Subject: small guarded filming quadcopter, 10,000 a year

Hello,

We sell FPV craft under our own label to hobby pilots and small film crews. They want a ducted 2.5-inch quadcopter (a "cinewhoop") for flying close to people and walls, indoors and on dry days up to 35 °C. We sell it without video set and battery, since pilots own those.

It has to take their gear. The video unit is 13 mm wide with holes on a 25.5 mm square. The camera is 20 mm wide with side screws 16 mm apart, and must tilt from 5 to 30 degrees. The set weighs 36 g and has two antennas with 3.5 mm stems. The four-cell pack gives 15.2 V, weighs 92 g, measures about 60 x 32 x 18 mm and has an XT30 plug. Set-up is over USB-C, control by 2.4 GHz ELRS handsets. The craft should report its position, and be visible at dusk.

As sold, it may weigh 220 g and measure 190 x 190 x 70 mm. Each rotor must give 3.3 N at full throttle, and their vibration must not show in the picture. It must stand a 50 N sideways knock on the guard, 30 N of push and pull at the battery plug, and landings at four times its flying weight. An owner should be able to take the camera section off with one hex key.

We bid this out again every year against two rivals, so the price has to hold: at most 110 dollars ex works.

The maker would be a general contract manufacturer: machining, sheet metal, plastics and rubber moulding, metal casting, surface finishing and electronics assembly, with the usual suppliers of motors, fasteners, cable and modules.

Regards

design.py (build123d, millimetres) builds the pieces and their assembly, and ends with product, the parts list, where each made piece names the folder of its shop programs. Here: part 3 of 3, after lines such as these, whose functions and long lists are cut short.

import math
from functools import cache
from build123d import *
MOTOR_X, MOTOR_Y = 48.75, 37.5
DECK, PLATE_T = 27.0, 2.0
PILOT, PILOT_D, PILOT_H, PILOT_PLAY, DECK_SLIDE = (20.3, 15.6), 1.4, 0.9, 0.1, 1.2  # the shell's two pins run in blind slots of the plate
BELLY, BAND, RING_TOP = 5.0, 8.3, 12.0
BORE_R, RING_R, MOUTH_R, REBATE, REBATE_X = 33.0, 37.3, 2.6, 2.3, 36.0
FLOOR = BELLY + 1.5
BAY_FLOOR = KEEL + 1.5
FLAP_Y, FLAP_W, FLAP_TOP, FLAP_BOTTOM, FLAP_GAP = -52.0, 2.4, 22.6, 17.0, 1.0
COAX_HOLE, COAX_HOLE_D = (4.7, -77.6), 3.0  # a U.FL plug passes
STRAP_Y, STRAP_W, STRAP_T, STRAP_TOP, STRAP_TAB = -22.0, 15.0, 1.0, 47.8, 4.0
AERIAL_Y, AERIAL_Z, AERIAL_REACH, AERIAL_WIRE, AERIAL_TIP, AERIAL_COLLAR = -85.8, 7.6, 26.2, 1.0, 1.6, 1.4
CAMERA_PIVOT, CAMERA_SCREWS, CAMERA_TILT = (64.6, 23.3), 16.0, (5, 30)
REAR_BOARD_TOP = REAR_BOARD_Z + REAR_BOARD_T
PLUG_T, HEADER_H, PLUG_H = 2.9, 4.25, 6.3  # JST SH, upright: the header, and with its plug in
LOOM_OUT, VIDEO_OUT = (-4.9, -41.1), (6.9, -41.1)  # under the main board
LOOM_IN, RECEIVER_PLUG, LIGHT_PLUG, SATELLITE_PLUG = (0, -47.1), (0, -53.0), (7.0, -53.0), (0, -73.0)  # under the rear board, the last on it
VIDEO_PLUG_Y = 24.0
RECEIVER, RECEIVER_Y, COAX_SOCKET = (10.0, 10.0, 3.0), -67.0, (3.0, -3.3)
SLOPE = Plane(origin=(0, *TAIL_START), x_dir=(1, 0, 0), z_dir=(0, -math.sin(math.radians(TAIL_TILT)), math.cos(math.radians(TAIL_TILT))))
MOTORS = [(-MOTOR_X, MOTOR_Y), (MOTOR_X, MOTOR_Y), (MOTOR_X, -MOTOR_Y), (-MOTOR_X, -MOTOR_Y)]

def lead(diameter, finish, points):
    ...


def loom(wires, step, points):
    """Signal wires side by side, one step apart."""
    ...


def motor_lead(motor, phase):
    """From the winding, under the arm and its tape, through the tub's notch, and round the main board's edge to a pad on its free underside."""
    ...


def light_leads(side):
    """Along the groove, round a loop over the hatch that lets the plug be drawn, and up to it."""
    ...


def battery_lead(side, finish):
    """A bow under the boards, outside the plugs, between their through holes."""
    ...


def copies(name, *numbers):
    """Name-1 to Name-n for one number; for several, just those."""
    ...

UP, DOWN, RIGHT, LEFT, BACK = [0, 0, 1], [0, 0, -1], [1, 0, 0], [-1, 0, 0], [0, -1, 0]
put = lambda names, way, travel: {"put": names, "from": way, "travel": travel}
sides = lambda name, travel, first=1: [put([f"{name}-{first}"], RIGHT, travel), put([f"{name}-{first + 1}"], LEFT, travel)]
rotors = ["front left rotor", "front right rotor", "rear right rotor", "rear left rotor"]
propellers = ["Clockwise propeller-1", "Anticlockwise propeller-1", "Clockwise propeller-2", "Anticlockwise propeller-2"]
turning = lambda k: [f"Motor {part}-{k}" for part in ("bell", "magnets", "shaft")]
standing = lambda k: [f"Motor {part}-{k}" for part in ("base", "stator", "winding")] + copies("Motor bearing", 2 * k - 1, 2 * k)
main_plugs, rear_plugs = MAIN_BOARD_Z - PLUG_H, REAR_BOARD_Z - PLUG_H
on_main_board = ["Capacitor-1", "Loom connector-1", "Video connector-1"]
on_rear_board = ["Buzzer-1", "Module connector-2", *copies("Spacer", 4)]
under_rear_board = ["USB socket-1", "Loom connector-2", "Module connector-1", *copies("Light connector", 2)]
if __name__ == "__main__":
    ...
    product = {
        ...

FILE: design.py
        # the flap first closes the gap, then pushes the boot button's stem home
        "limbs": [{"name": "boot flap", "of": "Guard shell-1", "at": [-14, FLAP_Y, FLAP_TOP - 0.4], "axis": BACK, "range": [0, 4.4],
                   "box": [[-16, FLAP_Y - FLAP_W / 2 - 0.4, FLAP_BOTTOM - 0.4], [-12, FLAP_Y + FLAP_W / 2 + 0.4, FLAP_TOP - 0.4]]}],
        "drives": [{"joint": name, "by": [f"Motor base-{k}", f"Motor bell-{k}"], "rated": 0.012, "peak": 0.025, "speed": 240000}
                   for k, name in enumerate(rotors, 1)],
        # the owner's video set, screwed into the cradle before the cheeks close on it, and the owner's battery
        "tools": [{"on": "Cradle-1", "at": [0, *CAMERA_PIVOT], "payload_kg": 0.036}, {"on": "Main plate-1", "at": [0, STRAP_Y, DECK], "payload_kg": 0.092}],
        "balances": True,
        # Battery rail: four-cell pack, 15.2 V (17.4 V full), through the XT30, the rear board's pours, an 18 AWG pair and a 0.5 milliohm shunt on the main board.
        #   The shunt's amplifier (10 mV/A) gives the processor current and used charge, and trips all four bridges, pulse by pulse, at 50 A;
        #   the processor holds each motor to its 12 A by throttle and speed, and the sum to the plug's 30 A after a second.
        #   It feeds the four 35 A bridges (three 24 AWG leads to each motor; position by comparing each phase's back-EMF with a star point,
        #   and a motor that gives no crossings is switched off; braking by the bridge), and through a 2 A fuse the video lead (1 A).
        #   A surge diode guards it, and the buzzer warns of a low pack; a flight pack has no cut-out.
        # 5 V, 1 A: step-down converter on the main board, or USB, each through its own diode, so that neither feeds the other or the battery rail;
        #   through the ten-wire loom to receiver and satellite module, each on a plug of the rear board. A TVS array at the USB socket guards its data pair.
        # 3.3 V, 0.5 A: regulator on the main board, for the processor, gyro and flash. A second one, fed by the converter ahead of its diode,
        #   gives the four motor controllers 3.3 V, 0.12 A, so that they are on only with the battery.
        # 12 V, 0.35 A: step-down converter behind a 0.5 A fuse on the rear board, for the light strips, each on its plug, and by a resistor the buzzer.
        # Stop: there is no button; disarming by radio, or loss of the signal, turns all gates off, and pulling the XT30 isolates.
        "cables": [
            *[motor_lead(at, phase) for at in MOTORS for phase in (-1, 0, 1)],
            battery_lead(1, "red silicone"), battery_lead(-1, "black silicone"),
            # the loom hangs in a loop over the hatch, and leaves the main board free on its grommets
            *loom(10, (1, 0, 0), [(*LOOM_OUT, main_plugs), (LOOM_OUT[0], -40.8, 10.4), (-4.5, -40.2, 8.2), (-3.4, -41.5, 6.1), (-1.6, -44.6, 5.7),
                                  (-0.3, -46.7, 7.2), (*LOOM_IN, rear_plugs)]),
            # the video lead has a loop under the cradle, long enough to be plugged with the cage lifted out; its plug lies in the bay until then
            *loom(6, (0.8, 0, 0), [(*VIDEO_OUT, main_plugs), (6.8, -40.8, 10), (6.5, -39, 7.8), (5.8, -35, 7), (3, -20, 7), (0, 0, 7.4), (0, 11, 7.8), (0, 22, 8.8),
                                   (0, 44, 8.8), (0, 46.6, 8.2), (0, 47.4, 6.7), (0, 46.6, 5.2), (0, 44, 4.6), (0, 32, 5), (0, VIDEO_PLUG_Y + 2.2, BAY_FLOOR + 1.4)]),
            # the leads of receiver and satellite module lie in loops, so that their plugs can be drawn through the hatch and with the pod lifted
            *loom(4, (1, 0, 0), [(*RECEIVER_PLUG, rear_plugs), (0, -53.3, 7.4), (0, -55.1, 6.2), (0, -57, 7.5), (0, -57.5, 10), (0, -59.6, 11.9),
                                 (0, -62, 10.6), (0, RECEIVER_Y + 4.2, FLOOR + 1.3)]),
            *loom(4, (1, 0, 0), [(*SATELLITE_PLUG, REAR_BOARD_TOP + PLUG_H), (0, -72.4, 24.1), (0, -70.8, 24.1), (0, -69.4, 22), (0, -66.8, 20.2), (0, -64.6, 22.2),
                                 (0, -66.6, 24.4), (0, -70.6, 24.7), (0, -72.4, 25.4), (0, -73.8, 26.8)]),
            lead(0.8, "grey rubber", [(COAX_SOCKET[0], RECEIVER_Y + COAX_SOCKET[1] - 1, FLOOR + 3.1), (4, -73.4, 10.9), (COAX_HOLE[0], -76.6, 10.4), (*COAX_HOLE, 7.6),
                                      (4.4, -79, 4.9), (1.6, -81, 4.6), (0, AERIAL_Y + 3.6, AERIAL_Z - 1.5)]),
            *light_leads(1), *light_leads(-1),
        ],
        "order": [
            {"put": ["Guard shell-1"]},
            put(copies("Insert", 8), UP, 10), put(copies("Insert", 9, 10, 11, 12, 13), DOWN, 10),
            put(["Receiver-1"], UP, 30), *sides("Light strip", 40),
            {"group": "aerial", "steps": [{"put": ["Receiver aerial-1"]}, {"put": ["Aerial holder-1"], "in_place": "threaded"}, put(["Sleeve-1"], DOWN, 10)]},
            put(["@aerial"], DOWN, 10), put(["Aerial holder screw-1"], DOWN, 10),
            {"group": "rear board", "steps": [{"put": ["Rear board-1"]}, put(on_rear_board, UP, 10), put(under_rear_board, DOWN, 10),
                                              put(["Battery socket-1", *copies("Battery socket pin", 2)], UP, 10)]},
            {"group": "main board", "steps": [{"put": ["Main board-1"]}, put(on_main_board, DOWN, 10), put(copies("Grommet", 4), UP, 10),
                                              put(copies("Board sleeve", 4), UP, 10)]},
            # the deck is built upside down: the battery leads go in with the rear board, and the motor leads are then soldered to the main board's open face
            {"group": "deck", "steps": [
                {"put": ["Main plate-1"]}, put(copies("Press nut", 6), UP, 10), put(copies("Press nut", 7, 8), DOWN, 10),
                *[put(standing(k) + turning(k), DOWN, 10) for k in range(1, 5)], put(copies("Motor screw", 16), UP, 10), put(copies("Lead tape", 4), DOWN, 20),
                put(["@main board"], DOWN, 20), put(copies("Main board screw", 4), DOWN, 15),
                put(["@rear board"], DOWN, 20), put(copies("Rear board screw", 2), DOWN, 20)]},
            # it drops onto the shell's pins and slides back against them, the USB socket into the tail; receiver and lights are then plugged through the hatch
            {"put": ["@deck"], "path": [[0, DECK_SLIDE, 0], [0, 0, 40]]},
            put(copies("Tail screw", 2), UP, 20), put(["Video plug-1"], UP, 30),
            put(copies("Battery pad", 2), UP, 10), put(copies("Strap rail", 2), UP, 10),
            put(copies("Front rail screw", 2) + copies("Rear rail screw", 2), UP, 12),
            {"put": ["Battery strap-1"], "in_place": "threaded"},
            put(["Belly cover-1"], DOWN, 10), put(copies("Cover screw", 4), DOWN, 10),
            {"group": "pod", "steps": [{"put": ["Tail pod-1"]}, put(["Satellite module-1"], list(-SLOPE.z_dir), 10)]},
            put(["@pod"], UP, 15), put(copies("Pod screw", 2), UP, 12),
            {"group": "canopy", "steps": [{"put": ["Canopy-1"]}, *sides("Insert", 6, 14)]},
            {"group": "cage", "steps": [
                {"put": ["Cradle-1"]}, *sides("Damper", 10), put(copies("Damper", 3, 4), DOWN, 10),
                put(["Right cheek-1"], RIGHT, 20), put(["Nose bar-1"], LEFT, 30), put(["Left cheek-1"], LEFT, 20), *sides("Nose screw", 10),
                put(["@canopy"], UP, 20), put(["Right antenna holder-1"], RIGHT, 15), put(["Left antenna holder-1"], LEFT, 15),
                *sides("Canopy screw", 12), *sides("Side screw", 10),
                put(["Rear arch-1"], BACK, 10), put(copies("Arch screw", 2), BACK, 10)]},
            put(["@cage"], UP, 45), put(copies("Cage screw", 1, 2), UP, 30), put(copies("Cage screw", 3, 4), DOWN, 20),
            put(copies("Landing pad", 4) + copies("Front pad", 2), DOWN, 10), put(copies("Marker", 2), UP, 10),
            put(propellers, DOWN, 15), put(copies("Propeller screw", 8), DOWN, 12),
        ],
        "show": [{"light": True, "seconds": 0.5},
                 *[{"move": {**dict(zip(rotors, turns)), "suspension": lag}, "seconds": 1.4, "steady": True} for turns, lag in
                   (([360] * 4, 0), ([1800] * 4, -1), ([3600, 2880, 3600, 2880], 0), ([4680, 3960, 5400, 4680], 1))]],
        "carries": [{"on": copies("Battery pad", 2), "newtons": 3.6}],  # a 92 g pack at four times its weight
        "spec": {"size": [172, 172, 61], "grams": 183, "volts": 15.2,
                 # full thrust, the push and the pull of the battery's plug, and a knock on a ring
                 "loads": [*[{"on": name, "newtons": 3.3, "way": UP} for name in copies("Motor base", 4)],
                           *[{"on": "Battery socket-1", "newtons": 30, "way": way} for way in (DOWN, UP)],
                           {"on": "Guard shell-1", "newtons": 50, "way": LEFT, "at": [MOTOR_X + RING_R, MOTOR_Y, BAND]}]},
    }
